Subject: Wrist exoskeletons for therapy tables

Hello,

We fit out rehabilitation rooms. A hospital wants a wrist rehabilitation exoskeleton on its therapy tables, for patients who hold a grip and exercise the wrist while moving the arm over the table. We expect to buy about 20 a year.

It may only resist, never move the patient. The therapist sets the resistance from a computer during the exercise, up to 80 N mm for each wrist movement. For either hand we want 75° of flexion and 40° of extension, 20° toward the thumb and 50° toward the little finger, and forearm rotation from palm down to 25° past thumb up. Hands 80 mm wide must fit. The forearm support should travel over a field 300 mm deep and 400 mm wide, with the wrist no higher than 140 mm above the table.

A resting arm weighs 30 N. Patients also lean on the support with 100 N, push it across the table with 30 N, and twist against the end of rotation with 10 N m. None of this may break it.

We log the hand's motion, and the arm's position in steps of 3 mm or finer. No cord may run to the moving parts during exercise. One charge, from a USB-C lead, must last 1.5 hours at full resistance. The arm's position goes to the computer through our 8-pole M12 lead, which supplies 5 V.

The tables have eight M5 inserts, in two rows 30 mm apart, at 28 and 48 mm either side of a centre line. Staff carry the device between tables, so please stay under 3 kg. The rooms are dry, but hands sweat.

This is a middle-priced product. The maker is a small prototype workshop. It has no budget for moulds, and one technician assembles everything with hand tools.

Regards

---

**What the patient asks of it**

There are two tasks: let the forearm travel over the table, and let the wrist turn about three axes that cross inside it. Four loads count: 30 N resting, 100 N leaning, 30 N pushed sideways, and 10 N m twisted against the end of rotation. The exercise torque is only 80 N mm, so friction and the handle's own weight matter as much as strength.

**Moving the arm, with both encoders standing still**

A plain two-link arm would cover the field, but its second encoder would ride on the elbow and need a cord. A five-bar with 360 mm links keeps both encoders at the base, but when folded to 293 mm its elbows stand 329 mm out on both sides.

I choose a pantograph of two 360 mm bars, followed at a quarter of its size by a five-bar with 180 mm links. Both cranks turn on one axis, with their encoders in a fixed housing. There is only one large elbow, on one side.

A rubber pad stops the bars at 48° and 132° to each other. The mounting bolt under the forearm support then travels from 720 × sin 24° = 293 mm to 720 × sin 66° = 658 mm from the fixed pivot. Over a width of 400 mm that leaves √(658² − 200²) − 293 = 334 mm of depth. A second rubber stop limits the cranks to 102° of opening, outside this field.

The price is a fourfold error: 0.05 mm of play at the output reads as 0.2 mm at the arm. The bars' nine pivots therefore each have a bronze bush on a clamped stainless journal, with 0.06 mm of end play; the cranks' outer shaft runs in ball bearings.

**Three rings round one centre**

Shafts beside the wrist would put the axes off centre, so the hand goes through nested rings. The fixed support has an 88 mm bore and is 99 mm outside. The rotation ring round it is 119 mm across, or 124 mm over its rollers, and 17 mm wide. The deviation ring is 142 by 151 mm without its side bosses, taller than wide to make room for the vertical pivots. The U-shaped handle hangs on its sides, with the grip 95 mm from the centre.

The centre stands 134 mm above the table. At 75° of flexion the grip's underside is then 134 − 95 × sin 75° − 15 = 27 mm up when the palm is down. With the forearm rolled about 20° the grip's end hangs lower, at 19 mm, which is tight for fingers.

**Turning round a forearm**

A thin-section bearing of 100 mm bore would need two prints as round as itself. Instead, a turned ring of 430 stainless steel, magnetic and rustless, is glued to the support. Four small ball bearings roll on its rear land and four more stand in its track to take thrust. All eight sit on eccentrics of 0.2 mm, so the technician sets the running fit and the print does not have to.

A nose on the ring meets a lug under the support at ±130°. At a radius of about 57 mm, 10 N m is 175 N there, and the rollers must react it. One of them can see about 140 N. That is about twice the static rating of a 6 mm bearing, so the four on the rear land are 8 mm across and rated at about 180 N. The ring has a lobe over each.

**Resistance without motors**

A hand-set friction knob cannot be changed during an exercise, and a motor could drive the patient. Electromagnetic friction brakes avoid both faults.

Deviation and flexion each have a 17 mm pot magnet with a friction lining flush between its poles, so there is no air gap to set. I estimate a pull of 87 N from 0.5 W. At a mean radius of 5.7 mm and a friction of 0.4 that gives 87 × 5.7 × 0.4 = 198 N mm, or 149 at 0.3.

For rotation, a magnetic shoe rides on the steel ring. An estimated 11 N gives 11 × 51.5 × 0.3 = 170 N mm. Its 0.5 N spring leaves about 8 N mm of drag when switched off.

The handle's weight adds an estimated 71 N mm about the flexion axis. An exercise of 80 N mm therefore asks 151 N mm of that brake on the way down, and as much of the shoe while the hand is fully flexed. A shoe pulling 8 N would give only 124. The handle is printed hollow for this reason.

**Putting the weight on the table**

A ball under the base box stands below the forearm, so it takes most of a resting arm's weight, and what lies ahead of it twists the bars. A second ball carries the pantograph's elbow. A lean at the plane of the rings lies 53 mm ahead of the first ball and twists the tip bar with 100 × 53 = 5,300 N mm. In the 25.4 mm wide bar, milled to 5.8 mm at its end, that is 5,300 / (0.28 × 25.4 × 5.8²) = 22 MPa away from the holes, little for 6061-T6. Stiffness is the weaker side: 360 mm of this bar twists by about 2.3°, and the pivots add to it.

**Current past the turning rings**

The base carries a 1.4 Ah lithium pack, two flat cells one on the other, and the coil drivers, which take their settings by radio. A slip ring with a 99 mm bore would cost too much. A 1.6 mm four-core loom lies round the support instead, in a bend of 12.5 mm radius that rolls half as far as the ring turns. From there, thin leads cross behind the top pivot in a slack loop.

No wire goes on to the handle. Its grip holds an inertial sensor, a radio and a 280 mAh cell, good for 14 hours at 20 mA. A silicone sleeve covers its ports and seam against sweat. The M12 socket is on the fixed housing.

**What twenty a year allows**

Moulds are out, so the rings, handle, support and boxes are printed in PLA. Bearing seats are reamed afterwards, most threads in the prints are heat-set inserts, and pivot bearings are bonded with their pins drawn tight, so print errors do not load them. The moving bars are cut from 6.35 mm aluminium plate, their holes finished in a jig, and anodised. Pins, bushes and journals are turned. Bearings, encoders, ball units, cells and coils are bought.

**From rings to table**

The rollers, studs and shoe go into the rotation ring first. The handle is pinned to the deviation ring, and that ring to the rotation ring. The steel path slides in with the thrust studs lifted 1.4 mm; the eccentrics are then set and locked. The support is screwed from below, through lid and pedestal, and its foot clamps the tip bar into the pedestal's slot. The box closes last, with four screws, and opens the same way for the battery. The pantograph is screwed together on its journals. Lifting the studs again and unplugging the loom releases the rings for service.

**Check against the brief**

The model that follows has neither the wider deviation ring nor the balanced handle called for below, and that holds up its release.

- **Field:** met, 334 mm deep at 400 mm wide. The trough turns with the tip bar, by 42° over a full stroke outward and by up to 69° across the field's near edge, and the patient's elbow has to follow.
- **Wrist height:** met, 134 mm.
- **Hand width:** met, 88 mm bore. Much broader hands must be cupped.
- **Flexion and extension:** 40° of extension is met, its stop lying far beyond; 75° of flexion is to be tested. It is tightest with the forearm rolled about 20°. With the centre at 126 mm the grip's end would come to 11 mm from the table there, and a finger would touch first; the 8 mm more leave 11 + 8 = 19 mm. A lean tilts the support and takes (53 + 25) × sin 3° = 4 mm of that. If thick fingers then touch, the centre must rise, for which the height limit leaves 6 mm.
- **Deviation:** 20° is met, 50° is missed. Two pins stop it at 31° each way, because the ring then comes onto the trough. For 50° the ring must be wider, with trough, pedestal and base box set back from its swing; that layout has to be worked out, and costs width, mass and stiffness under a lean. With the thumb up its side hangs lower, so it must still be checked that ring and handle clear the table with the wrist below 140 mm, and that the brakes hold the heavier handle.
- **Forearm rotation:** met, 40° past thumb up.
- **Resistance:** to be tested. If friction is only 0.3, flexion falls short, with 149 N mm against 151, and so does deviation with the thumb up; a lining with more grip or a larger pot is then needed. At that friction the shoe gives 11 × 51.5 × 0.3 = 170 N mm against 80 + 71 = 151. Its pull of 11 N costs about 0.06 A more than 8 N would, and warmer coils; whether the printed ring stands their heat is to be tested too.
- **Resting, leaning and pushing:** the bars hold. Pushed against the crank stop, 30 N becomes 4 × 30 = 120 N at the five-bar, and bends a crank to at most 120 × 180 / (6.35 × 25.4² / 6) = 32 MPa away from the holes. The prints and pivots under a lean are to be tested, and the support then tilts by about 3°.
- **Twist of 10 N m:** to be tested. The printed lug cover and grip are highly stressed, and by how much must be worked out first. The rollers' static rating of about 180 N covers the 140 N that one of them can see.
- **Never drives the patient:** open. There is no motor, but with the brakes off the handle's 71 N mm can pull a weak hand down, and a released handle falls onto the base. A counterweight or the like must balance it before release.
- **Position steps:** met. With 4,000 counts a turn, one count is 4 × 180 × 2π / 4,000 = 1.1 mm, and at most 2.3 mm when both encoders step at once.
- **Hand motion, cords and connectors:** cords and connectors are met, with batteries and radio on the moving parts, USB-C ports, and 2 supply lines + 2 × 3 encoder signals = 8 poles. The grip's sensor logs the hand, but its heading drifts; how to correct that is still to be worked out.
- **Running time:** to be tested. Full resistance draws 0.64 A, at which a 0.9 Ah cell would last only 0.9 / 0.64 = 1.4 hours even when new. With a fifth lost to age as well, it takes 1.5 × 0.64 / 0.8 = 1.2 Ah. The pack's 1.4 Ah leave a sixth to spare.
- **Mass:** to be tested. The estimate of 2.68 kg meets the limit, but with solid prints the pieces add up to about 2.9 kg. The wider deviation ring and any counterweight will add to both figures.
- **Table inserts:** met, eight matching clearance holes.
- **Price:** not costed; parts and assembly hours must be added up before the design is released.

design.py (build123d, millimetres) builds the pieces and their assembly, and ends with product, the parts list, where each made piece names the folder of its shop programs. Its other words: bodies: what moves as one, the first standing still; joins: how the copies of a body hold; joints: a tree, each at 0 in the pose drawn; stops: copies that meet at the end of a range; loops: pins that close a linkage; springs: their two ends; cables: drawn only; order: each copy with the way it comes from, and how far; show: about six seconds of the product at work; stands: false if it is held, hung or bolted down; mounted: what a wall, door or bench holds; in_place: wound, tied or threaded where it sits; carries: the load of its use; yearly: how many are made in a year; spec: the ratings, loads, sizes and flows of such a product; tools: tool points with their payload. Part 1 of 3:

FILE: design.py
"""Passive three-axis wrist gimbal with magnetic brakes, on a five-bar and 4:1 pantograph."""
import math
from functools import cache

from build123d import *


# ---- pose and ranges, degrees from neutral (palm down) ----
ROTATION, DEVIATION, FLEXION = -1, -3, -1
ROTATION_END = 130  # a lug ends it 40 degrees past thumb up, for either hand, to spare the loom
DEVIATION_END = 31  # two pins end it in the rotation ring's lower pad, however the forearm is turned; the trough allows no more
FLEXION_RANGE = (-182.8, 98.5)  # the wrist itself uses -40 to 75, so a hand never forces the slim arms against an end
RIGHT_RANGE, LEFT_RANGE = (0, 66), (114, 180)  # the cranks, 90 being along the frame bar; rubber ends all four
RIGHT_PARKED, LEFT_PARKED = 78, 102  # where one crank stands while the other makes that sweep
TIP_HEADING, LONG_HEADING = 177, -73  # tip to elbow, elbow to fixed pivot
FRAME_HEADING = 45  # inputs to fixed pivot

# ---- wrist support, about the crossing of the three axes; angles round the forearm count from the top toward +x ----
CENTRE_Z = 134  # at 75 degrees of flexion this leaves 27 mm for the fingers under the grip, and 19 mm with the forearm rolled by 20
BORE_R, TUBE_R, RIM_ROUND = 44, 49.5, 2.4
TUBE_FRONT, TUBE_REAR, TROUGH_END = -8.5, 14, 80
TROUGH_EDGE = [(TUBE_REAR, -10.5, 11), (60, 2.5, 35), (TROUGH_END, -3.5, 14)]  # y, z, corner radius
COLLAR_R, COLLAR_W = 51, 0.9
FOOT_W, FOOT_Y, FOOT_ROUND = 42, (54, TROUGH_END), 5  # behind the swing of the handle's eyes
# The loom, four 0.4 mm cores in a 0.3 mm sheath, lies round the tube in two lanes. The bend between them, of 7.5 diameters,
# rolls half as far as the ring turns, in an open, sanded bed under a screwed cover
LOOM_D, CORE_LEAD_D, LOOM_BEND, LOOM_Y, LOOM_MIDDLE, LOOM_GROOVE, LANE_R = 1.6, 0.4, 12.5, 7.4, 185, 1.8, 48.5
FIXED_Y, FIXED_ANGLE, FIXED_BEND = LOOM_Y + 2 * LOOM_BEND, LOOM_MIDDLE + ROTATION_END / 2 + 1, 5
RETURN_Y = FIXED_Y + 2 * FIXED_BEND
BED_Y, BED_ANGLES = (6.4, FIXED_Y + 1), (104, FIXED_ANGLE)
GUARD_R, GUARD_Y, GUARD_ANGLES = (50.5, 51.8), (9, BED_Y[1] + 1.2), (102, 256)
GUARD_EAR_Y, GUARD_EAR_ANGLES, GUARD_SCREW_Y, GUARD_SCREW_ANGLES, GUARD_SEAT = 17, (94, 266), 13, (101, 259), 52.6
# A thick band under the nose's path, and an arch behind it, take the lug's load to the screws
GUARD_BAND_R, GUARD_ARCH_R, GUARD_ARCH_Y = 53.2, 57, 21
RIB_Y = (8.6, 10.6)
LUG_R, LUG_Y = 59.5, (10.2, 16)  # lug and cover stay within 62 mm of the centre, where the deviation ring cannot reach

# ---- iron path, the four bearing points and the magnetic shoe ----
PATH_R, PATH_W, PATH_CHAMFER, TRACK_R, TRACK_W = 51.5, 11, 0.3, 50.4, 5.15
# Each bearing point has two rollers, and both only roll. One runs on the path's rear land and carries the ring; the other stands in the path's track,
# and takes thrust and tilt on either flank. Both sit on eccentrics, which are turned until the ring runs true, and locked by set screws.
ROLLER, ROLLER_ANGLES, ROLLER_Y, ROLLER_ROOM = (3, 8, 4), (45, 135, 225, 315), 2.5, 0.6  # 693ZZ, for the 140 N that 10 N m against the lug puts on one
ROLLER_LOBE = (61.8, -5, 6.5)  # radius, front and half angle of the ring's lobe over each; the deviation ring clears it by 1.2 mm
ROLLER_AT, ROLLER_FLOOR = PATH_R + ROLLER[1] / 2, ROLLER_Y - 0.5
SHANK_D, SHANK_END, ECCENTRIC, ROLLER_HEAD, ROLLER_KEY = 2.5, -5, 0.2, (4, 0.9), 1.5
LOCK_D, LOCK_L, LOCK_INSERT_AT, ROLLER_LOCK_Y, STUD_LOCK_R = 2, 3, 3.5, -1.5, 55.5
THRUST_ROLLER, THRUST_ANGLES, THRUST_AT = (2, 5, 2.5), (56, 124, 236, 304), TRACK_R + 0.2  # MR52ZZ
STUD_D, STUD_SHOULDER, STUD_SEAT, STUD_HEAD, STUD_KEY, STUD_LIFT = 5.5, (2.8, 0.2), 58.3, (7.5, 1), 3, 1.4  # lifted so far, a thrust roller clears the lands
SHANK_FIT_D, STUD_FIT_D = SHANK_D - 0.03, STUD_D - 0.03
# The shoe: two coils on cores between two pole plates, whose four toes and the lining between them ride on the path's lands.
# It floats on a 0.5 N spring, which takes up 0.5 mm of print error either way and feeds the wear; the coils lie 0.8 mm behind the toes.
# 0.73 W pulls it on with 11 N across a mean gap of 0.04 mm: 170 N mm at a friction of 0.3. Switched off, it drags 8 N mm.
SHOE_ANGLE, SHOE_L, SHOE_BACK_R, SHOE_T, SHOE_GAP, SHOE_FLOAT, SHOE_FLOOR = 25, 22, 57.7, 1.52, 6.4, 0.5, 58.4
CORE_D, CORE_X, CORE_Z, COIL = 3, 7.6, 54.4, (5.2, 3.1, 6)
SHOE_W, SHOE_PAD_L, SHOE_PAD_T, SHOE_PAD_ROUND, SHOE_RIB_L = SHOE_GAP + 2 * SHOE_T, 8.8, 1.5, 0.5, 7.2

# ---- rotation ring ----
RING_BORE_R, RING_R, RING_W = 52, 59.5, 17
PAD_R, PAD_W, PAD_ROOT = 10.2, 19.4, 54
NOSE_R, NOSE_Y, NOSE_ANGLE = (55.3, 61.5), (4, 14.5), 9  # 10 N m against the lug stresses it to 11 MPa
WIRE_SLOT_W, WIRE_REBATE_R, WIRE_REBATE_Y = 2.8, 53.5, 5.8
LOOM_PLUG, LOOM_PLUG_ANGLE, LOOM_PLUG_AT = (10, 6.9, 3.6), -23, (4.3, 55.4)  # at: y and radius

# ---- deviation ring ----
OVAL_IN, OVAL_OUT, OVAL_W, OVAL_ROUND = (62, 66.5), (71, 75.5), 20, 4.2
INNER_BOSS_Z, SIDE_BOSS_X = 62.3, 75
INNER_BOSS_ROWS = [(0, 9.8, 9.8), (1.5, 9.9, 9.8), (3.2, 11.5, 9.8), (5, 16, 9.6), (8, 21, 9.2)]  # depth, half length, half width
SIDE_BOSS_ROWS = [(0, 10.6, 10.5, 6), (2, 11, 10.5, 6.5), (4.5, 13, 10.4, 8), (7, 17, 10.2, 9.5), (10, 22, 9, 8.5)]  # the same, and corner radius
CHANNEL_W, CHANNEL_FLOOR = 2, 6.6  # open to the rear, and filled with white silicone once the leads lie in it
BRAKE_PLUG, BRAKE_PLUG_ANGLES, PLUG_POCKET_L, PLUG_POCKET_FLOOR = (10, 4.4, 3.6), (22, -62), 18, 3.6

# ---- the four pivots, measured from the boss face toward the eye or pad ----
JOINT_GAP = 0.5
# Each pin clamps its bearing's inner ring on a spacer, and the outer ring is bonded in its seat, so every pivot is located both ways.
PIN_D, PIN_HEAD_D, PIN_HEAD_H, PIN_THREAD, PIN_THREAD_L, PIN_KEY = 4, 5.2, 1.3, 3, 5, 2
BEARING_D, BEARING_W, BEARING_AT, BEARING_FLANGE = 8, 3, 4.7, (9.2, 0.6)  # MF84ZZ
PIN_HEAD_AT, BEARING_SEAT_D = BEARING_AT + BEARING_W, BEARING_D + 0.03
PIVOT_SPACER_D, PIVOT_SPACER_BORE, PIVOT_SPACER_FLANGE = 5.1, 4.1, (6.2, 0.4)
ANCHOR_D, ANCHOR_L, ANCHOR_GROOVE = 7, 6.5, (6.2, 1.1, -3)  # glue groove: diameter, width, upper flank
STOP_PIN_D, STOP_PIN_L, STOP_PIN_R, STOP_PIN_TIP, STOP_PIN_PLAY = 3, 16, 7, 3.6, 0.2  # 30 N at the grip puts 200 N on each
# Single-face brake: the lining lies flush between the two poles, and all three wear together, so there is no gap to set.
# A light spring feeds the armature through 0.6 mm of wear. 0.5 W (23 K of warming) pulls it on with 87 N across a mean gap of 0.02 mm:
# at 5.7 mm and a friction of 0.4 that is 200 N mm, or 150 at 0.3. The handle, printed hollow, weighs on its axis with 71 N mm,
# so an exercise of 80 asks 151 of the brake on the way down, and 9 on the way up.
MAGNET_D, MAGNET_L, MAGNET_WINDOW, MAGNET_NOTCH = 17, 11, (14.6, 9.8, 9), 2.4  # window: outside, inside, depth
FRICTION_FACE, BRAKE_COIL = (14.5, 9.9, 1.5), (14.4, 10, 7.3)
ARMATURE_D, ARMATURE_BORE, ARMATURE_H = 17, 5.4, 1.8
SLIDER_H, SLIDER_FLOAT = 1.5, 0.4
POCKET_FLOOR = ARMATURE_H + SLIDER_H + SLIDER_FLOAT
RING_MAGNET = (9, 6.5, 1)  # holds the armature on its slider
KEY_D, KEY_L, KEY_R, KEY_HOLE_D = 2, 6, 6.5, 2.1  # two dowels, glued in with the armature as their gauge: 0.9 degrees of lost motion
SPRING_D, SPRING_WIRE, SPRING_COILS, SPRING_FREE = 6.1, 0.3, 2, 5.2
SPRING_L = BEARING_AT - PIVOT_SPACER_FLANGE[1] - ARMATURE_H

# ---- handle ----
LEVER, EYE_D, EYE_END = 95, 20.5, 9
CAP_D, CAP_T, CAP_SPIGOT_D, CAP_SLOT = 17, 2.3, 14, (2.4, 0.8)
ARM_X = SIDE_BOSS_X + (JOINT_GAP + EYE_END) / 2
ARM_ROWS = [  # x, y, heading, width, height
    (ARM_X, -2, 90, 8, 19.5), (ARM_X, -10, 90, 8, 14.5), (ARM_X, -19, 90, 8, 11.2), (ARM_X, -30, 90, 8.2, 10.5),
    (ARM_X, -41, 90, 8.4, 10.5), (ARM_X, -51, 90, 8.8, 11), (79.5, -60, 87, 11.5, 14.5), (78.5, -69, 79, 15, 18),
    (75, -79.5, 63, 18, 20), (67.5, -89, 41, 19.5, 21), (57, -94, 15, 20, 21), (47, -LEVER, 0, 20, 21), (37, -LEVER, 0, 20, 21)]
GRIP_R, GRIP_HALF, GRIP_ROUND, GRIP_BLEND, COVER_HALF = 15, 42, 3.5, 4, 35.5
CAVITY_R, CAVITY_HALF, CELL_FLOOR, COVER_SCREW_X = 12.3, 28, -9.2, 31.5
# The tray's seam, from which cell, board and ports count their heights, lies above the grip's axis. That leaves a deep, closed keel
# under the cell, which takes the twist between the two arms when the forearm turns against its lug
TRAY_RISE = 2
SENSOR_BOARD, SENSOR_BOARD_ROUND, CELL = (70, 21, 1.2), 1, (40, 16, 5)
GRIP_USB_X, GRIP_USB_Z, GRIP_SWITCH_X, CELL_X, CELL_SOCKET_AT = -15, 1.6, 8, -5, (22, -2)
# The cell lies in a bay of its own, 0.8 mm higher than itself for tape and swelling, under a shield that lies 1.4 mm below the board
CELL_ROOM, CELL_PLAY, CELL_WALL, SHIELD_T, SHIELD_W = 0.8, 0.5, 1.2, 0.8, 20.8
LEAD_FLOOR, LEAD_CHASE = CELL_FLOOR + 2, (7, 2.2)
SKIN_T, SKIN_HALF = 0.8, 37  # a silicone sleeve shuts ports, seam and screws against sweat, and is rolled back for charging
USB_SLOT = (12.8, 6.8)  # takes the 12.35 x 6.5 grip of a USB-C plug

# ---- base box and pedestal, about the table under the axes' crossing ----
BOX_L, BOX_W, BOX_Y, BOX_ROUND, BOX_WALL = 90, 62, 61, 7, 2.5
BOX_BOTTOM, BOX_FLOOR, BOX_SEAM, BOX_TOP, LID_T, LID_SCREW_SEAT = 6, 8.6, 16.6, 36, 8, 31.6
USB_X, LAMP_X, SWITCH_X = -25, -6, 11.5  # nothing is plugged in during exercise: the USB port is for charging and programming
SWITCH_SLOT, LAMP_HOLE_D = (9, 4.4), 5.5
BATTERY, BATTERY_X, BATTERY_ROOM = (25, 35, 16), 27.3, 1.9  # feeds the brakes, so no cord leaves the moving base; room over it for tape and swelling
BOX_FRONT = BOX_Y - BOX_W / 2
POSTS = [(x, BOX_Y + y) for x in (-37.5, 37.5) for y in (-23.5, 23.5)]
BOARD_Z, DRIVER_BOARD = 11, (84, 56, 1.6)
BALL_UNIT_Y, BALL_UNIT_D, BALL_UNIT_Z, CONTACT_BALL_D, DOME_WALL = 53, 24, (5, 20), 15, 2  # as far forward as the board allows
COIL_SOCKET_AT, BATTERY_SOCKET_AT, LEAD_SLOT_Y, LEAD_SLOT = (-24, 85), (23, 85), 75.5, (16, 5.4)  # the slot passes the coil plug
FRONT_SCREW = (-15, 59)  # passes through the tip bar, and holds the foot's front down when the patient pulls or lifts
PEDESTAL_W, PEDESTAL_Y, PEDESTAL_SCREWS = 64, (34, 88), [(-15, 75), (15, 75), FRONT_SCREW]

# ---- carrier ----
BAR_W, BAR_T, BAR_ROUND = 25.4, 6.35, 4
LONG, SHORT, LINK = 360, 90, 180
TIP_Y, TIP_Z, TIP_TAIL, SPARE_HOLE_AT, SPARE_HOLE_D = 57, 44, 37, 244, 6
TIP_END_T, TIP_END_L = 5.8, 30  # the end that the pedestal clamps is milled to this thickness from below
# Each pivot: a greased bronze bush, pressed into the bar, turns on a clamped steel journal. The bush alone sets the end play,
# and stands clear of a plate that is 8% over size. The ball under the base takes the forearm's weight; what lies ahead of it twists the bars,
JOURNAL_D, BUSH_D, FLANGE_D, JOURNAL_FLANGE, BUSH_FLANGE, BUSH_PROUD, END_PLAY, SPACER_H = 7.5, 9.5, 18, 0.8, 1, 0.6, 0.06, 5
BUSH_H = BUSH_FLANGE + BAR_T + BUSH_PROUD
JOURNAL_H, BAR_GAP = JOURNAL_FLANGE + BUSH_H + END_PLAY, JOURNAL_FLANGE + BUSH_FLANGE
TIP_TOP = TIP_Z + BAR_T
LONG_Z = TIP_TOP + BAR_GAP
COUPLER_SEAT = TIP_TOP + JOURNAL_H + SPACER_H
LOWER_Z, UPPER_Z = COUPLER_SEAT + JOURNAL_H - BAR_T, COUPLER_SEAT + BAR_T + 2 * BAR_GAP
# Stretched and folded alike, the parallel bar closes on a rubber pad on the long bar, before the caster screws are reached
REACH_STOP, STOP_AT, STOP_L, STOP_PAD_T, STOP_TONGUE, STOP_PITCH = 48, 186, 32, 4, 3, 18  # REACH_STOP: least angle between the bars
STOP_FACE = SHORT * math.sin(math.radians(REACH_STOP)) - BAR_W / 2
# A buffer on an arm of the upper crank meets the lower crank, and ends the swing to either side. Between the two stops the gimbal,
# and a fist round its grip, stay 20 mm from the five-bar and the frame
CRANK_OPENING, BUFFER_AT, BUFFER, CRANK_FILLET = LEFT_PARKED - RIGHT_RANGE[0], 75, (20, 7.4, 8), 8
BUFFER_ANGLE = -CRANK_OPENING - math.degrees(math.asin((BAR_W + BUFFER[0]) / 2 / BUFFER_AT))
CASTER_H, CASTER_BALL_D, CASTER_CUP_D, CASTER_FLANGE, CASTER_PITCH = 40, 25.4, 42, (70, 50, 1.5), 56
# The frame and its encoder housing
PLATE_W, PLATE_Y, PLATE_T, PLATE_ROUND, FRAME_BAR_T = 120, (-58, 100), 9.53, 8, 12.7
TOWER_W, TOWER_FRONT, TOWER_TOP, TOWER_WALL, TOWER_LID_T = 76, 36, 36, 3, 7.5
TOWER_POSTS = [(x, y) for x in (-31, 31) for y in (PLATE_Y[0] + 7, TOWER_FRONT - 7)]
TABLE_HOLES = [(x, y) for x in (-48, -28, 28, 48) for y in (58, 88)]
FRAME_SCREWS, FRAME_SPARES = (48, 68, 88), (115, 145)
HUB_D, HUB_TOP, MAIN_BEARING, MAIN_BEARING_Z = 32, 60, (12, 21, 5), (38, 55)
SLEEVE_D, SLEEVE_END, SLEEVE_COLLAR_D, SHAFT_D, SHAFT_END, SHAFT_COLLAR_D = 12, 23.5, 15, 8, 11.5, 10.5
FLAT_DEPTH, SET_SCREW_D, SET_SCREW_L = 0.4, 3, 6
# Both encoders hang from the bearing lid, so that each is centred and gapped on its shaft before the housing is shut.
ENCODER_D, ENCODER_H, ENCODER_EAR_T, ENCODER_PITCH, STANDOFF_L, ENCODER_PLUG = 36, 11, 3, 46, 14, (8, 3.4, 5)
HOME_R, HOME_D, HOME_DEPTH, HOME_ANGLES = 30, 3, 5, (45, 135)  # a pin through each crank into the lid gives the angle of its index pulse
SOCKET_Z, POST_TAP_L, POST_CHAMFER = 23, 10, 0.5
PIVOT_POST_D = 15.875  # 5/8 inch bright bar
FRAME_TOP = PLATE_T + FRAME_BAR_T

# ---- fits and standard holes ----
GLUE, SLIDE, LEAD_IN, PRESS = 0.1, 0.4, 0.4, 0.03
CLEAR = {2: 2.4, 3: 3.4, 4: 4.5, 5: 5.5, 6: 6.6}
LEAD_D, ENCODER_CABLE_D = 0.6, 2.5

UP = (Align.CENTER, Align.CENTER, Align.MIN)


def polar(r, angle):
    return Vector(r * math.cos(math.radians(angle)), r * math.sin(math.radians(angle)))


def frame(origin, x_dir, z_dir):
    return Plane(origin, x_dir=x_dir, z_dir=z_dir).location


TOP = frame((0, 0, INNER_BOSS_Z), (-1, 0, 0), (0, 0, -1))
BOTTOM = frame((0, 0, -INNER_BOSS_Z), (1, 0, 0), (0, 0, 1))
NEAR = frame((SIDE_BOSS_X, 0, 0), (0, 0, 1), (1, 0, 0))
FAR = frame((-SIDE_BOSS_X, 0, 0), (0, 0, 1), (-1, 0, 0))
FOREARM = frame((0, 0, 0), (0, 0, 1), (0, 1, 0))
ROLLERS = [Rot(0, angle, 0) for angle in ROLLER_ANGLES]
ROLLER_AXES = [at * Pos(0, 0, ROLLER_AT) * FOREARM for at in ROLLERS]
SHANK = Pos(0, ECCENTRIC)  # as drawn each eccentric stands in the middle of its adjustment
STUDS = [Rot(0, angle, 0) for angle in THRUST_ANGLES]
STUD_TIP = Pos(ECCENTRIC, 0)
LOCKS = [*(at * Pos(ECCENTRIC, ROLLER_LOCK_Y, ROLLER_AT + SHANK_FIT_D / 2) for at in ROLLERS), *(at * Pos(0, STUD_FIT_D / 2, STUD_LOCK_R) * FOREARM for at in STUDS)]
SHOE = Rot(0, SHOE_ANGLE, 0)
SHOE_PLATES = [frame((0, y, 0), (1, 0, 0), (0, -1, 0)) for y in (-SHOE_GAP / 2, SHOE_W / 2)]
CORE_AXES = [frame((side * CORE_X, 0, CORE_Z), (1, 0, 0), (0, 1, 0)) for side in (-1, 1)]
LOOM_SOCKET_AT = Rot(0, LOOM_PLUG_ANGLE, 0) * frame((LOOM_PLUG[0] / 2, *LOOM_PLUG_AT), (0, 1, 0), (-1, 0, 0))
GUARD_SCREWS = [Rot(0, angle, 0) * Pos(0, GUARD_SCREW_Y) for angle in GUARD_SCREW_ANGLES]
STOP_PINS = [BOTTOM * Pos(side * STOP_PIN_R, 0) for side in (-1, 1)]
KEYS = [Pos(side * KEY_R, 0) for side in (-1, 1)]
GRIP = Pos(0, -LEVER, 0)
TRAY = GRIP * Pos(0, 0, TRAY_RISE)
FLIP = Rot(180, 0, 0)


# ---------------------------------------------------------------- features

def rod(at, d, start, end, mode=Mode.ADD):
    with Locations(at * Pos(0, 0, min(start, end))):
        Cylinder(d / 2, abs(end - start), align=UP, mode=mode)


def bore(at, d, start, end, lead_in=0.0):
    """A hole along z of `at`, entered at `start`."""
    rod(at, d, start, end, Mode.SUBTRACT)
    if lead_in:
        with Locations(at * Pos(0, 0, start) * (FLIP if end < start else Pos())):
            Cone(d / 2 + lead_in, d / 2, lead_in, align=UP, mode=Mode.SUBTRACT)


def block(xs, ys, zs, mode=Mode.ADD, at=Pos()):
    with Locations(at * Pos(*(sum(span) / 2 for span in (xs, ys, zs)))):
        Box(*(abs(b - a) for a, b in (xs, ys, zs)), mode=mode)


def around(width):
    return -width / 2, width / 2


def rounded(xs, ys, z, radius):
    with BuildSketch(Plane.XY.offset(z)) as outline:
        with Locations((sum(xs) / 2, sum(ys) / 2)):
            RectangleRounded(xs[1] - xs[0], ys[1] - ys[0], radius)
    return outline.sketch


def bearing_seat(at, start, end):
    bore(at, PIVOT_SPACER_FLANGE[0] + SLIDE, 0, end)
    bore(at, BEARING_SEAT_D, PIN_HEAD_AT - BEARING_FLANGE[1], start, 0.2)
    bore(at, BEARING_FLANGE[0] + SLIDE, PIN_HEAD_AT - BEARING_FLANGE[1], end)


def slider_pocket(at):
    bore(at, ARMATURE_D + SLIDE, JOINT_GAP, POCKET_FLOOR, 0.3)
    for key in KEYS:
        bore(at * key, KEY_D + 2 * GLUE, POCKET_FLOOR, JOINT_GAP + KEY_L)


def sector(radii, ys, angles, mode=Mode.ADD):
    """Part of a ring round the forearm."""
    with BuildSketch(Plane(Rot(0, angles[0] - 90, 0))) as section, Locations((sum(radii) / 2, sum(ys) / 2)):
        Rectangle(radii[1] - radii[0], ys[1] - ys[0])
    revolve(section.sketch, Axis.Y, angles[1] - angles[0], mode=mode)


def turned(profile):
    """A round piece from its outline of (radius, z) corners."""
    with BuildPart() as piece:
        with BuildSketch(Plane.XZ):
            Polygon(*profile, align=None)
        revolve(axis=Axis.Z)
    return piece.part


def annulus(outside, inside, height):
    with BuildPart() as piece:
        with BuildSketch():
            Circle(outside / 2)
            Circle(inside / 2, mode=Mode.SUBTRACT)
        extrude(amount=height)
    return piece.part


def slit_ring(outside, inside, thickness, mouth):
    with BuildPart() as piece:
        add(annulus(outside, inside, thickness))
        block((0, outside), around(mouth), (0, thickness), Mode.SUBTRACT)
    return piece.part


# ---------------------------------------------------------------- gimbal

@cache
def make_wrist_support():
    foot_z = TIP_TOP - CENTRE_Z
    with BuildPart() as support:
        rod(FOREARM, 2 * TUBE_R, TUBE_FRONT, TROUGH_END + 10)
        bore(FOREARM, 2 * BORE_R, TUBE_FRONT, TROUGH_END + 10)
        with BuildSketch(Plane.YZ) as opening:
            far, high = TROUGH_END + 20, TUBE_R + 10
            Polygon((TUBE_REAR, high), *[c[:2] for c in TROUGH_EDGE], (TROUGH_END, -high), (far, -high), (far, high), align=None)
            for y, z, radius in TROUGH_EDGE:
                fillet(opening.vertices().sort_by_distance((y, z, 0))[0], radius)
        extrude(amount=high, both=True, mode=Mode.SUBTRACT)
        walls = support.faces().sort_by(SortBy.AREA)[-2:]
        fillet([e for e in support.edges() if sum(e in w.edges() for w in walls) == 1 and e.geom_type != GeomType.LINE], RIM_ROUND)
        # shoulder for the iron path, the rib beside the loom's moving lane, the lane, and the bed of its bend
        root, skin = TUBE_R - 2, TUBE_R + 0.5
        add(annulus(2 * COLLAR_R, 2 * root, COLLAR_W).moved(FOREARM * Pos(0, 0, PATH_W / 2)))
        sector((root, GUARD_R[1]), RIB_Y, (GUARD_EAR_ANGLES[1] + 0.5 - 360, GUARD_EAR_ANGLES[0] - 0.5))
        sector((LANE_R, COLLAR_R), (BED_Y[0], RIB_Y[0]), (0, 360), Mode.SUBTRACT)
        sector((LANE_R, skin), (RIB_Y[0], BED_Y[1]), BED_ANGLES, Mode.SUBTRACT)
        for at in GUARD_SCREWS:
            bore(at, 4, skin, GUARD_INSERT_AT - 3.6)
        # foot that closes the pedestal's slot over the tip bar
        with BuildPart():
            extrude(rounded(around(FOOT_W), FOOT_Y, foot_z, FOOT_ROUND), -foot_z - BORE_R + 6)
            bore(FOREARM, BORE_R + TUBE_R, 0, TROUGH_END)
        for x, y in PEDESTAL_SCREWS:
            bore(Pos(x, y), 5, foot_z, foot_z + 8.5)
        # the loom's groove, closed by a strip of tape: out of the bed, down the far side, along the underside, and through the foot
        lane, deep = (RETURN_Y - LOOM_GROOVE / 2, RETURN_Y + LOOM_GROOVE / 2), (TUBE_R - LOOM_GROOVE, skin)
        sector(deep, (FIXED_Y - 1, lane[1]), (FIXED_ANGLE - 1, FIXED_ANGLE + 7.5), Mode.SUBTRACT)
        sector(deep, lane, (180, FIXED_ANGLE), Mode.SUBTRACT)
        sector(deep, (lane[0], lane[1] + 4), (180, 186), Mode.SUBTRACT)
        block(around(LOOM_GROOVE), (lane[0], LEAD_SLOT_Y + LOOM_GROOVE / 2), (foot_z, LOOM_GROOVE - TUBE_R), Mode.SUBTRACT)
    return support.part


GUARD_INSERT_AT = TUBE_R - 0.05


def outer_arcs(piece):
    """The arcs of the largest radius so far, from front to rear."""
    return piece.edges().filter_by(GeomType.CIRCLE).group_by(SortBy.RADIUS)[-1].sort_by(Axis.Y)


def make_loom_cover():
    """Closes the loom's bed, and carries the lug that ends forearm rotation."""
    with BuildPart() as cover:
        sector((TUBE_R, GUARD_R[1]), GUARD_Y, GUARD_ANGLES)
        chamfer(cover.edges().filter_by(GeomType.CIRCLE).group_by(Axis.Y)[-1].sort_by(SortBy.RADIUS)[-1], 1)
        sector((TUBE_R, GUARD_BAND_R), (GUARD_Y[0], GUARD_EAR_Y), GUARD_EAR_ANGLES)
        chamfer(outer_arcs(cover)[0], 0.8)
        sector((LANE_R, GUARD_R[0]), BED_Y, BED_ANGLES, Mode.SUBTRACT)
        sector((LANE_R, GUARD_R[0]), (FIXED_Y - 1, RETURN_Y), (FIXED_ANGLE - 1, GUARD_EAR_ANGLES[1]), Mode.SUBTRACT)
        sector((GUARD_R[1] - 1, LUG_R), LUG_Y, (ROTATION_END + NOSE_ANGLE, 360 - ROTATION_END - NOSE_ANGLE))
        chamfer(outer_arcs(cover)[-1], LUG_R - GUARD_ARCH_R)
        sector((GUARD_R[1] - 1, GUARD_ARCH_R), (LUG_Y[1], GUARD_ARCH_Y), GUARD_ANGLES)
        # lead-in on the ears' tips and fronts
        fronts = cover.edges().group_by(Axis.Y)[0].filter_by(GeomType.CIRCLE).group_by(SortBy.RADIUS)[0]
        chamfer([*cover.edges().filter_by(Axis.Y).group_by(Axis.Z)[-1], *fronts], 0.8)
        for at in GUARD_SCREWS:
            bore(at, CLEAR[3], LANE_R, GUARD_BAND_R)
            bore(at, 6, GUARD_SEAT, LUG_R)
    return cover.part


PATH_BORE_R = TUBE_R + GLUE / 2


def make_iron_path():
    """One magnetic, rustless ring: the thrust rollers run in its track, the others on its rear land, and the shoe on both lands."""
    end, flank = PATH_W / 2, TRACK_W / 2
    return turned([(PATH_BORE_R, -end), (PATH_R - PATH_CHAMFER, -end), (PATH_R, PATH_CHAMFER - end),
                   *grooved(PATH_R, (2 * TRACK_R, TRACK_W, flank)), (PATH_R, end), (PATH_BORE_R, end)])


SHANK_FLOOR, SHOE_SEAT = SHANK_END - 1, PATH_R + SHOE_PAD_T + SPRING_L
LOOM_RAMP = Rot(0, LOOM_PLUG_ANGLE, 0) * Pos(-LOOM_PLUG[0] / 2 - 2.4, 0, LOOM_PLUG_AT[1]) * Rot(0, -40, 0)


@cache
def make_rotation_ring():
    pad_top, rear, inside = INNER_BOSS_Z - JOINT_GAP, RING_W / 2, RING_BORE_R - 2
    with BuildPart() as ring:
        with BuildSketch() as section:
            with Locations(((RING_BORE_R + RING_R) / 2, 0)):
                Rectangle(RING_R - RING_BORE_R, RING_W)
            fillet(section.vertices().group_by(Axis.X)[-1], 3.4)
            fillet(section.vertices().group_by(Axis.X)[0], 1.8)
        revolve(axis=Axis.Y)
        for side in (-1, 1):
            with BuildSketch(Plane.XY.offset(side * PAD_ROOT)):
                Circle(PAD_R)
                Rectangle(2 * PAD_R + 1, PAD_W, mode=Mode.INTERSECT)
            extrude(amount=side * (pad_top - PAD_ROOT))
        # lobes that close the ring over its rollers
        lobe_r, lobe_front, lobe_half = ROLLER_LOBE
        for angle in ROLLER_ANGLES:
            sector((RING_BORE_R + 3, lobe_r), (lobe_front, rear), (angle - lobe_half, angle + lobe_half))
        # nose: either half meets the loom cover's lug, and the brake leads rise between them
        sector(NOSE_R, NOSE_Y, around(2 * NOSE_ANGLE))
        block(around(WIRE_SLOT_W), (WIRE_REBATE_Y, NOSE_Y[1]), (inside, NOSE_R[0] + 2.2), Mode.SUBTRACT)
        block(around(WIRE_SLOT_W), (PAD_R + 0.8, NOSE_Y[1]), (inside, pad_top), Mode.SUBTRACT)
        # pocket for the shoe: a rib across it seats the spring, and a chase at each end passes a coil's lead
        with BuildPart(mode=Mode.SUBTRACT):
            rod(FOREARM, 2 * SHOE_FLOOR, *around(SHOE_W + 0.6))
            block(around(SHOE_L + SLIDE), around(RING_W), (inside - 2, RING_R), Mode.INTERSECT, SHOE)
            block(around(SHOE_RIB_L), around(RING_W), (SHOE_SEAT, RING_R), Mode.SUBTRACT, SHOE)
            rod(SHOE, SPRING_D - 2 * SPRING_WIRE - SLIDE, SHOE_SEAT, SHOE_SEAT - 1, Mode.SUBTRACT)
        for side in (-1, 1):
            block((side * SHOE_L / 2, side * (SHOE_L / 2 + 1.6)), (-1, rear), (inside - 2, CORE_Z - 1), Mode.SUBTRACT, SHOE)
        sector((inside, WIRE_REBATE_R), (WIRE_REBATE_Y, rear + 2), (LOOM_PLUG_ANGLE, SHOE_ANGLE + 13), Mode.SUBTRACT)
        # pocket for the loom's plug, and the ramp that its sheath is taped to
        plug_l, plug_w, plug_h = LOOM_PLUG
        block((-plug_w / 2, rear), (-plug_h / 2 - GLUE, 6), (-6, plug_l + 3), Mode.SUBTRACT, LOOM_SOCKET_AT)
        block((-14, 0), (LOOM_PLUG_AT[0] - LOOM_D, rear), (-4, LOOM_D / 2), Mode.SUBTRACT, LOOM_RAMP)
        # bearing points: a roller goes in from behind, a thrust roller from outside
        for axis, stud in zip(ROLLER_AXES, STUDS):
            bore(axis * SHANK, ROLLER[1] + 2 * ROLLER_ROOM, rear, ROLLER_FLOOR)
            bore(axis * SHANK, SHANK_D, ROLLER_FLOOR, SHANK_FLOOR, 0.1)
            bore(stud, STUD_D, STUD_SEAT, inside, 0.3)
            bore(stud, STUD_HEAD[0] + SLIDE, STUD_SEAT, RING_R)
            bore(stud, STUD_D + 2 * SLIDE, STUD_NECK, inside)
        for lock in LOCKS:
            bore(lock, LOCK_D + 1, rear, -0.8)
        for at in (TOP, BOTTOM):
            bearing_seat(at, POCKET_FLOOR, INNER_BOSS_Z - inside)
        slider_pocket(TOP)
        # two arcs in the lower pad, whose ends stop the deviation ring's pins
        sweep_angle = DEVIATION_END - math.degrees(STOP_PIN_PLAY / STOP_PIN_R)
        with BuildSketch(Plane(BOTTOM)):
            for middle in (0, 180):
                SlotArc(Edge.make_circle(STOP_PIN_R, start_angle=middle - sweep_angle, end_angle=middle + sweep_angle), STOP_PIN_D + 2 * STOP_PIN_PLAY)
        extrude(amount=STOP_PIN_TIP + SLIDE, mode=Mode.SUBTRACT)
    return ring.part


KEY_PLAY, PILOT_MORE, ROLLER_SOCKET_DEPTH, STUD_SOCKET_DEPTH = 0.02, 0.6, 1.4, 2


def key_socket(key, top, depth):
    """A drilled pilot, broached for a hexagon key."""
    bore(Pos(), key, top, top - depth - PILOT_MORE)
    hex_socket(key + KEY_PLAY, top, depth)


ROLLER_PIN_TOP, SHANK_CHAMFER = ROLLER_Y + ROLLER[2] + ROLLER_HEAD[1], 0.2
ROLLER_PIN_PROFILE = [(ROLLER[0] / 2, ROLLER_FLOOR), (ROLLER[0] / 2, ROLLER_Y + ROLLER[2]),
                      (ROLLER_HEAD[0] / 2, ROLLER_Y + ROLLER[2]), (ROLLER_HEAD[0] / 2, ROLLER_PIN_TOP)]


def make_roller_pin():
    with BuildPart() as pin:
        add(turned([(0, ROLLER_FLOOR), *ROLLER_PIN_PROFILE, (0, ROLLER_PIN_TOP)]))
        rod(SHANK, SHANK_FIT_D, SHANK_END, ROLLER_FLOOR)
        chamfer(pin.edges().sort_by(Axis.Z)[0], SHANK_CHAMFER)
        key_socket(ROLLER_KEY, ROLLER_PIN_TOP, ROLLER_SOCKET_DEPTH)
    return pin.part


STUD_TOP, STUD_NECK = STUD_SEAT + STUD_HEAD[1], THRUST_AT + THRUST_ROLLER[2] + STUD_SHOULDER[1]
STUD_PROFILE = [(STUD_FIT_D / 2 - 0.3, STUD_NECK), (STUD_FIT_D / 2, STUD_NECK + 0.3), (STUD_FIT_D / 2, STUD_SEAT), (STUD_HEAD[0] / 2, STUD_SEAT), (STUD_HEAD[0] / 2, STUD_TOP)]
STUD_TIP_PROFILE = [(THRUST_ROLLER[0] / 2 - 0.15, THRUST_AT), (THRUST_ROLLER[0] / 2, THRUST_AT + 0.15), (THRUST_ROLLER[0] / 2, THRUST_AT + THRUST_ROLLER[2]),
                    (STUD_SHOULDER[0] / 2, THRUST_AT + THRUST_ROLLER[2]), (STUD_SHOULDER[0] / 2, STUD_NECK)]


def make_thrust_stud():
    with BuildPart() as stud:
        add(turned([(0, STUD_NECK), *STUD_PROFILE, (0, STUD_TOP)]))
        add(turned([(0, THRUST_AT), *STUD_TIP_PROFILE, (0, STUD_NECK)]).moved(STUD_TIP))
        key_socket(STUD_KEY, STUD_TOP, STUD_SOCKET_DEPTH)
    return stud.part


def shoe_outline(stock=0.0):
    """About the forearm's axis: two toes on the path, a recess for the lining between them, and a notch for the ring's rib."""
    with BuildSketch() as outline:
        Circle(SHOE_BACK_R)
        Circle(PATH_R - stock, mode=Mode.SUBTRACT)
        Rectangle(SHOE_L, RING_R, align=(Align.CENTER, Align.MIN), mode=Mode.INTERSECT)
        Rectangle(SHOE_PAD_L + SLIDE, 2 * (PATH_R + SHOE_PAD_T), mode=Mode.SUBTRACT)
        with Locations((0, SHOE_SEAT - SHOE_FLOAT)):
            Rectangle(SHOE_RIB_L + 2 * SLIDE, RING_R, align=(Align.CENTER, Align.MIN), mode=Mode.SUBTRACT)
    return outline.sketch


def make_shoe_plate():
    with BuildPart() as plate:
        extrude(shoe_outline(), SHOE_T)
        with Locations((-CORE_X, CORE_Z), (CORE_X, CORE_Z)):
            Hole(CORE_D / 2)
    return plate.part


def make_shoe_pad():
    """Bedded in with the toes; it shares their load, and keeps the lands from scoring."""
    with BuildPart() as pad:
        extrude(rounded(around(SHOE_PAD_L), around(SHOE_W), 0, SHOE_PAD_ROUND), SHOE_PAD_T)
    return pad.part


CORE_FIT_D, CORE_CHAMFER = CORE_D + 0.02, 0.2


def make_iron_core():
    with BuildPart() as core:
        rod(Pos(), CORE_FIT_D, 0, SHOE_W)
        chamfer(core.edges().filter_by(GeomType.CIRCLE), CORE_CHAMFER)
    return core.part


OVAL_MIDDLE = [(a + b) / 2 for a, b in zip(OVAL_IN, OVAL_OUT)]
STOP_PIN_MOUTH = STOP_PIN_TIP - STOP_PIN_L + 2.4


def on_oval(angle):
    """A place in the middle of the deviation ring's section, with z along the ring toward the top."""
    (a, b), t = OVAL_MIDDLE, math.radians(angle)
    return frame((a * math.sin(t), 0, b * math.cos(t)), (0, 1, 0), Vector(a * math.cos(t), 0, -b * math.sin(t)) * -math.copysign(1, angle))


@cache
def make_deviation_ring():
    with BuildPart() as ring:
        with BuildSketch(Plane.XZ):
            Ellipse(*OVAL_OUT)
            Ellipse(*OVAL_IN, mode=Mode.SUBTRACT)
        extrude(amount=OVAL_W / 2, both=True)
        fillet(ring.edges().filter_by(GeomType.ELLIPSE), OVAL_ROUND)
        for at in (TOP, BOTTOM):
            for depth, half_length, half_width in INNER_BOSS_ROWS:
                with BuildSketch(Plane(at).offset(-depth)):
                    Ellipse(half_length + 0.01, half_width)
            loft()
        for at in (NEAR, FAR):
            for depth, half_length, half_width, corner in SIDE_BOSS_ROWS:
                with BuildSketch(Plane(at).offset(-depth)):
                    RectangleRounded(2 * half_length, 2 * half_width, corner)
            loft()
        # wire channel from the top pivot to the flexion brake, with a pocket for each brake's plug
        with BuildSketch(Plane.XZ.offset(-CHANNEL_FLOOR)):
            Ellipse(*(r + CHANNEL_W / 2 for r in OVAL_MIDDLE))
            Ellipse(*(r - CHANNEL_W / 2 for r in OVAL_MIDDLE), mode=Mode.SUBTRACT)
            with Locations((on_oval(BRAKE_PLUG_ANGLES[0]).position.X, 0)):
                Rectangle(2 * OVAL_OUT[0], OVAL_OUT[1], align=(Align.MAX, Align.MIN), mode=Mode.INTERSECT)
        extrude(amount=-OVAL_W / 2, mode=Mode.SUBTRACT)
        for angle in BRAKE_PLUG_ANGLES:
            block((PLUG_POCKET_FLOOR, OVAL_W), around(BRAKE_PLUG[2] + 2 * GLUE), around(PLUG_POCKET_L), Mode.SUBTRACT, on_oval(angle))
        # each magnet's leads drop into a slot beside its pocket
        for at in (TOP, FAR):
            bore(at, MAGNET_D + 2 * GLUE, 0, -MAGNET_L, 0.3)
            block(around(MAGNET_NOTCH), (0, OVAL_W), (0, -MAGNET_WINDOW[2] - 1), Mode.SUBTRACT, at)
        for at in (BOTTOM, NEAR):
            bore(at, ANCHOR_D + 2 * GLUE, 0, -ANCHOR_L, 0.3)
        # the stop pins go in from outside, where a recess bares their ends for pliers
        for at in STOP_PINS:
            bore(at, STOP_PIN_D + 2.4, STOP_PIN_MOUTH, -STOP_PIN_L)
            bore(at, STOP_PIN_D - PRESS, STOP_PIN_MOUTH, 0, 0.3)
    return ring.part


PIN_RELIEF_D, PIN_RELIEF_L, PIN_SHOULDER, PIN_SOCKET_DEPTH = 2.3, 1.1, 0.3, 2
PIN_THREAD_AT = PIN_SHOULDER - PIN_RELIEF_L
PIN_PROFILE = [(0, -PIN_THREAD_L), (PIN_THREAD / 2 - 0.35, -PIN_THREAD_L), (PIN_THREAD / 2, -PIN_THREAD_L + 0.35),
               (PIN_THREAD / 2, PIN_THREAD_AT), (PIN_RELIEF_D / 2, PIN_THREAD_AT), (PIN_RELIEF_D / 2, PIN_SHOULDER),
               (PIN_D / 2 - 0.3, PIN_SHOULDER), (PIN_D / 2, PIN_SHOULDER + 0.3), (PIN_D / 2, PIN_HEAD_AT),
               (PIN_HEAD_D / 2, PIN_HEAD_AT), (PIN_HEAD_D / 2, PIN_HEAD_AT + PIN_HEAD_H), (0, PIN_HEAD_AT + PIN_HEAD_H)]


def make_pivot_pin():
    with BuildPart() as pin:
        add(turned(PIN_PROFILE))
        key_socket(PIN_KEY, PIN_HEAD_AT + PIN_HEAD_H, PIN_SOCKET_DEPTH)
    return pin.part


PIVOT_SPACER_PROFILE = [(PIVOT_SPACER_D / 2, BEARING_AT), (PIVOT_SPACER_D / 2, PIVOT_SPACER_FLANGE[1]), (PIVOT_SPACER_FLANGE[0] / 2, PIVOT_SPACER_FLANGE[1])]


def make_pivot_spacer():
    """Its flange lies against the bearing, and seats the brake's spring."""
    bore_r = PIVOT_SPACER_BORE / 2
    return turned([*PIVOT_SPACER_PROFILE, (PIVOT_SPACER_FLANGE[0] / 2, 0), (bore_r, 0), (bore_r, BEARING_AT)][::-1])


def grooved(radius, groove):
    d, width, top = groove
    return [(radius, top - width), (d / 2, top - width), (d / 2, top), (radius, top)]


def make_pin_anchor():
    """Carries the pin on the two pivots that have no electromagnet to screw into."""
    r = ANCHOR_D / 2
    return turned([(PIN_THREAD / 2, -ANCHOR_L), (r, -ANCHOR_L), *grooved(r, ANCHOR_GROOVE), (r, 0), (PIN_THREAD / 2, 0)])


def make_electromagnet():
    """The brake's pot: its core and rim are the poles, and the coil's leads leave by the notch."""
    outside, inside, depth = MAGNET_WINDOW
    with BuildPart() as pot:
        rod(Pos(), MAGNET_D, -MAGNET_L, 0)
        bore(Pos(), PIN_THREAD, 0, -MAGNET_L)
        add(annulus(outside, inside, depth).moved(Pos(0, 0, -depth)), mode=Mode.SUBTRACT)
        block(around(MAGNET_NOTCH), ((outside + inside) / 4, MAGNET_D), (0, -depth), Mode.SUBTRACT)
    return pot.part


def make_armature():
    """Closes the electromagnet's circuit, and is the second friction surface."""
    with BuildPart() as armature:
        add(annulus(ARMATURE_D, ARMATURE_BORE, ARMATURE_H))
        for key in KEYS:
            bore(key, KEY_HOLE_D, 0, ARMATURE_H)
    return armature.part


def make_brake_slider():
    with BuildPart() as slider:
        add(annulus(ARMATURE_D, RING_MAGNET[1], SLIDER_H))
        bore(Pos(), RING_MAGNET[0] + 2 * GLUE, 0, RING_MAGNET[2])
        with BuildSketch(), PolarLocations(KEY_R + KEY_D, 2):
            SlotCenterToCenter(2 * KEY_D, KEY_D + SLIDE)
        extrude(amount=SLIDER_H, mode=Mode.SUBTRACT)
    return slider.part


def make_friction_face():
    """Glued into the pot while both lie face down on a flat plate, so it is flush whatever the sheet's thickness."""
    return annulus(*FRICTION_FACE)


def make_brake_spring():
    return annulus(SPRING_D, SPRING_D - 2 * SPRING_WIRE, SPRING_L)


def make_pivot_cap():
    with BuildPart() as cap:
        rod(Pos(), CAP_D, 0, CAP_T)
        chamfer(cap.edges().sort_by(Axis.Z)[-1], 0.6)
        rod(Pos(), CAP_SPIGOT_D - 2 * GLUE, PIN_HEAD_AT + 0.1 - EYE_END, 0)
        chamfer(cap.edges().sort_by(Axis.Z)[0], 0.3)
        bore(Pos(), BEARING_FLANGE[0] + 0.6, PIN_HEAD_AT - EYE_END, 0.5)
        block(around(CAP_SLOT[0]), around(CAP_D), (CAP_T - CAP_SLOT[1], CAP_T), Mode.SUBTRACT)
    return cap.part


ALONG_GRIP = GRIP * Rot(0, 90, 0)
CELL_BAY, SHIELD_Z = [CELL_X + x for x in around(CELL[0] + 2 * CELL_PLAY)], CELL_FLOOR + CELL[2] + CELL_ROOM


def grip_ports():
    """Openings for a USB-C plug and the power switch, on the palm side."""
    block(around(USB_SLOT[0]), (CAVITY_R - 3, GRIP_R + 1), around(USB_SLOT[1]), Mode.SUBTRACT, TRAY * Pos(GRIP_USB_X, 0, GRIP_USB_Z))
    block((GRIP_SWITCH_X - 4, GRIP_SWITCH_X + 4), (CAVITY_R - 3, GRIP_R + 1), (-0.6, 4), Mode.SUBTRACT, TRAY)

@cache
def make_handle():
    length, width, thickness = SENSOR_BOARD
    with BuildPart() as handle:
        for x, y, heading, wide, high in ARM_ROWS:
            with BuildSketch(Plane((x, y, 0), x_dir=(0, 0, -1), z_dir=polar(-1, heading))):
                Ellipse(high / 2, wide / 2)
        loft()
        with BuildPart() as eye:
            rod(NEAR, EYE_D, JOINT_GAP, EYE_END)
            fillet(eye.edges().filter_by(GeomType.CIRCLE).sort_by(Axis.X)[-1], 1.2)
        with BuildSketch(Plane(GRIP)) as outline:
            Polygon((0, 0), (GRIP_HALF + 3, 0), (GRIP_HALF + 3, 7), (GRIP_HALF - 1.5, GRIP_R), (0, GRIP_R), align=None)
            fillet(outline.vertices().group_by(Axis.Y)[-1].sort_by(Axis.X)[-1], GRIP_ROUND)
        revolve(axis=Axis((0, -LEVER, 0), (1, 0, 0)))
        arm = handle.faces().filter_by(GeomType.BSPLINE).sort_by(SortBy.AREA)[-1]
        fillet([e for e in arm.edges() if e.center().X < GRIP_HALF + 5], GRIP_BLEND)
        mirror(about=Plane.YZ)
        add(annulus(2 * GRIP_R + 2, 2 * (GRIP_R - SKIN_T), 2 * SKIN_HALF).moved(ALONG_GRIP * Pos(0, 0, -SKIN_HALF)), mode=Mode.SUBTRACT)
        # the grip's tray for cell and sensor board
        block(around(2 * COVER_HALF), around(3 * GRIP_R), (0, 2 * GRIP_R), Mode.SUBTRACT, TRAY)
        # steps in its floor: the shield's ledge, the wall behind it, and the well under the cell's socket
        right = CELL_BAY[1]
        for xs, floor in (((-CAVITY_HALF, right + CELL_WALL), SHIELD_Z), (around(2 * CAVITY_HALF), SHIELD_Z + SHIELD_T), ((right + 2 * CELL_WALL, CAVITY_HALF), LEAD_FLOOR)):
            block(xs, around(width + SLIDE), (floor, 0), Mode.SUBTRACT, TRAY)
        # chase in which the cell's leads pass the board's edge
        with BuildSketch(Plane(TRAY).offset(SHIELD_Z)), Locations((CELL_SOCKET_AT[0], -width / 2)):
            SlotOverall(*LEAD_CHASE)
        extrude(amount=-SHIELD_Z, mode=Mode.SUBTRACT)
        block(CELL_BAY, around(CELL[1] + 2 * CELL_PLAY), (CELL_FLOOR, 0), Mode.SUBTRACT, TRAY)
        block((right, right + 2 * CELL_WALL), around(4), (LEAD_FLOOR, 0), Mode.SUBTRACT, TRAY)  # notch for the cell's leads
        block(around(length + SLIDE), around(width + SLIDE), (-thickness, 0), Mode.SUBTRACT, TRAY)
        grip_ports()
        for side in (-1, 1):
            bore(GRIP * Pos(side * COVER_SCREW_X, 0), 3, TRAY_RISE - thickness, -thickness - 6)
        for at in (NEAR, FAR):
            bore(at, CAP_SPIGOT_D, EYE_END, PIN_HEAD_AT)
            bearing_seat(at, POCKET_FLOOR, EYE_END)
        slider_pocket(FAR)
    return handle.part


def make_cell_shield():
    """Lies between cell and sensor board, which holds it down by the ridge at each end."""
    ends = (0.2 - CAVITY_HALF, CELL_BAY[1] + CELL_WALL - 0.2)
    with BuildPart() as shield:
        extrude(rounded(ends, around(SHIELD_W), 0, 1), SHIELD_T)
        for x, way in zip(ends, (1, -1)):
            block((x, x + way * CELL_WALL), around(SENSOR_BOARD[1] - 2), (SHIELD_T, -SENSOR_BOARD[2] - SHIELD_Z - 0.1))
    return shield.part


COVER_SCREW_SEAT = 11


def make_grip_cover():
    with BuildPart() as cover:
        rod(ALONG_GRIP, 2 * (GRIP_R - SKIN_T), -COVER_HALF + 0.2, COVER_HALF - 0.2)
        split(bisect_by=Plane(TRAY))
        bore(ALONG_GRIP, 2 * CAVITY_R, -CAVITY_HALF, CAVITY_HALF)
        grip_ports()
        for side in (-1, 1):
            bore(GRIP * Pos(side * COVER_SCREW_X, 0), CLEAR[2], 0, GRIP_R)
            bore(GRIP * Pos(side * COVER_SCREW_X, 0), 4.4, COVER_SCREW_SEAT, GRIP_R + 1)
    return cover.part


def make_sensor_board():
    length, width, thickness = SENSOR_BOARD
    with BuildPart() as board:
        extrude(rounded(around(length), around(width), 0, SENSOR_BOARD_ROUND), thickness)
        with Locations((-COVER_SCREW_X, 0), (COVER_SCREW_X, 0)):
            Hole(1.1)
    return board.part


# ---------------------------------------------------------------- base

BOARD_TOP = BOARD_Z + DRIVER_BOARD[2]
DOME_D = BALL_UNIT_D + 2 * DOME_WALL
DOME_OPENING_D = DOME_D + 1
BAY_MARGIN = CELL_PLAY + CELL_WALL + SLIDE
BAY_CUT = (BATTERY_X - BATTERY[0] / 2 - BAY_MARGIN, BATTERY[1] + 2 * BAY_MARGIN)  # in the board: where it starts, and its width


def battery_bay(z, more=0.0):
    length, width = (size + 2 * (CELL_PLAY + more) for size in BATTERY[:2])
    return rounded([BATTERY_X + x for x in around(length)], [BOX_Y + y for y in around(width)], z, 0.5 + more)


def box_outline(z, inset=0.0):
    return rounded(around(BOX_L - 2 * inset), (BOX_FRONT + inset, BOX_FRONT + BOX_W - inset), z, BOX_ROUND - inset)


def ports():
    wall = (BOX_FRONT - 1, BOX_FRONT + BOX_WALL + 0.1)
    for x, z, (width, height) in ((SWITCH_X, BOARD_TOP + 2.4, SWITCH_SLOT), (USB_X, BOARD_TOP + 1.7, USB_SLOT)):
        block(around(width), wall, around(height), Mode.SUBTRACT, Pos(x, 0, z))
    bore(Pos(LAMP_X, 0, BOARD_TOP + 2) * FOREARM, LAMP_HOLE_D, *wall)


def lead_slot(start, end):
    with BuildSketch(Plane.XY.offset(start)) as slot, Locations((0, LEAD_SLOT_Y)):
        SlotOverall(*LEAD_SLOT)
    extrude(slot.sketch, end - start, mode=Mode.SUBTRACT)


def make_base_box():
    floor = BOX_FLOOR
    with BuildPart() as box:
        extrude(box_outline(BOX_BOTTOM), BOX_SEAM - BOX_BOTTOM)
        chamfer(box.edges().group_by(Axis.Z)[0], 0.6)
        extrude(box_outline(floor, BOX_WALL), BOX_SEAM, mode=Mode.SUBTRACT)
        # the battery's bay; its outer wall is low, under the lid's tongues
        extrude(battery_bay(floor, CELL_WALL), BOX_SEAM - floor)
        extrude(battery_bay(floor), BOX_SEAM, mode=Mode.SUBTRACT)
        block((BATTERY_X + BATTERY[0] / 2, BOX_L / 2 - BOX_WALL), around(BOX_W - 2 * BOX_ROUND), (BOARD_TOP, BOX_SEAM), Mode.SUBTRACT, Pos(0, BOX_Y))
        rod(Pos(0, BALL_UNIT_Y), DOME_D, floor, BALL_UNIT_Z[1] + DOME_WALL)
        bore(Pos(0, BALL_UNIT_Y), BALL_UNIT_D + 2 * GLUE, BOX_BOTTOM, BALL_UNIT_Z[1], LEAD_IN)
        for x, y in POSTS:
            rod(Pos(x, y), 9, floor, BOARD_Z)
            bore(Pos(x, y), CLEAR[3], BOX_BOTTOM, BOARD_Z)
            bore(Pos(x, y), 6.4, BOX_BOTTOM, BOX_BOTTOM + 2)
        ports()
    return box.part


def make_base_lid():
    ceiling = BOX_TOP - LID_T
    with BuildPart() as lid:
        extrude(box_outline(BOX_SEAM), BOX_TOP - BOX_SEAM)
        chamfer(lid.edges().group_by(Axis.Z)[-1], 2)
        extrude(box_outline(BOX_SEAM, BOX_WALL), ceiling - BOX_SEAM, mode=Mode.SUBTRACT)
        for side in (-1, 1):  # tongues that locate it in the box
            inner = side * (BOX_L / 2 - BOX_WALL)
            for y in (BOX_Y - 12.5, BOX_Y + 12.5):
                block((inner - side * 2, inner + side), around(9), (BOX_SEAM, ceiling), at=Pos(0, y))
                block((inner - side * 2, inner - side * 0.2), around(9), (BOX_SEAM - 2.5, BOX_SEAM), at=Pos(0, y))
        for x in around(BATTERY[0] / 2):  # ribs that keep the battery in its bay
            block(around(3), around(BATTERY[1] - 10), (BOX_FLOOR + BATTERY[2] + BATTERY_ROOM, ceiling), at=Pos(BATTERY_X + x, BOX_Y))
        for x, y in POSTS:
            rod(Pos(x, y), 8, BOARD_TOP, ceiling)
            bore(Pos(x, y), 4, BOARD_TOP, BOARD_TOP + 9)
        ports()
        for (x, y), d in (*((at, 4) for at in PEDESTAL_SCREWS), ((0, TIP_Y), 6)):
            bore(Pos(x, y), CLEAR[d], ceiling, BOX_TOP)
            bore(Pos(x, y), 2 * d + 2, ceiling, LID_SCREW_SEAT)
        lead_slot(ceiling, BOX_TOP)
    return lid.part


def driver_outline():
    """Cut away round the ball's dome and the battery's bay."""
    length, width, _ = DRIVER_BOARD
    with BuildSketch() as outline:
        RectangleRounded(length, width, BOX_ROUND - BOX_WALL)
        with Locations((BAY_CUT[0], 0)):
            Rectangle(length, BAY_CUT[1], align=(Align.MIN, Align.CENTER), mode=Mode.SUBTRACT)
        with Locations((0, BALL_UNIT_Y - BOX_Y)):
            Circle(DOME_OPENING_D / 2, mode=Mode.SUBTRACT)
        fillet([v for v in outline.vertices() if 0 < v.X < length / 4 and abs(v.Y) < width / 2 - 1], 1)
    return outline.sketch


def make_driver_board():
    with BuildPart() as board:
        extrude(driver_outline(), DRIVER_BOARD[2])
        with Locations(*[(x, y - BOX_Y) for x, y in POSTS]):
            Hole(1.6)
    return board.part


PEDESTAL_SKIRT, PEDESTAL_LIP = 1, 3.5


def make_pedestal():
    """The tip bar is bolted into its open slot before the support goes on. Its front slopes back under the swing of the handle's eyes."""
    bar = Pos(0, TIP_Y) * Rot(0, 0, TIP_HEADING)
    with BuildPart() as pedestal:
        skirt = rounded(around(PEDESTAL_W), PEDESTAL_Y, BOX_TOP + PEDESTAL_SKIRT, BOX_ROUND)
        extrude(skirt, -PEDESTAL_SKIRT)
        loft([skirt, rounded(around(FOOT_W + 2), (TIP_Y - BAR_W / 2 - 1, FOOT_Y[1] + 1), TIP_TOP, FOOT_ROUND + 1)])
        block(around(2 * PEDESTAL_W), around(BAR_W + SLIDE), (TIP_TOP - TIP_END_T, TIP_TOP), Mode.SUBTRACT, bar)
        block(around(2 * PEDESTAL_W), (0, BAR_W), (TIP_Z + PEDESTAL_LIP, TIP_TOP), Mode.SUBTRACT, bar)
        for (x, y), d in (*((at, CLEAR[4]) for at in PEDESTAL_SCREWS), ((0, TIP_Y), CLEAR[6])):
            bore(Pos(x, y), d, BOX_TOP, TIP_TOP)
        lead_slot(BOX_TOP, TIP_TOP)
    return pedestal.part


# ---------------------------------------------------------------- carrier

# Each bar: where it starts and ends along x, and its holes as (x, diameter, how it is finished).
HALF = BAR_W / 2
BARS = {
    "long_bar": (-HALF, LONG + HALF, [(0, BUSH_D, "ream"), (SHORT, BUSH_D, "ream"), (LONG, BUSH_D, "ream"), *((STOP_AT + x, 4, "tap") for x in around(STOP_PITCH))]),
    "tip_bar": (-HALF, LONG + TIP_TAIL, [(0, 6, "tap"), (SPARE_HOLE_AT, SPARE_HOLE_D, "drill"), (LONG - SHORT, 5, "tap"), (LONG, 5, "tap"),
                                         (LONG - CASTER_PITCH / 2, CLEAR[5], "drill"), (LONG + CASTER_PITCH / 2, CLEAR[5], "drill")]),
    "parallel_bar": (-HALF, LONG - SHORT + HALF, [(0, BUSH_D, "ream"), (LONG - SHORT, BUSH_D, "ream")]),
    "short_bar": (-HALF, SHORT + HALF, [(0, 5, "tap"), (SHORT, 5, "tap")]),
    "coupler": (-HALF, LINK + HALF, [(0, BUSH_D, "ream"), (LINK, BUSH_D, "ream")]),
    "lower_crank": (-HALF, LINK + HALF, [(0, SLEEVE_D, "ream"), (HOME_R, HOME_D, "drill"), (LINK, 5, "tap")]),
    "upper_crank": (-HALF, LINK + HALF, [(0, SHAFT_D, "ream"), (HOME_R, HOME_D, "drill"), (LINK, 5, "tap")]),
    "frame_bar": (TOWER_FRONT + 1, LINK + HALF, [*((x, CLEAR[4], "drill") for x in FRAME_SCREWS + FRAME_SPARES), (LINK, CLEAR[5], "drill")]),
}
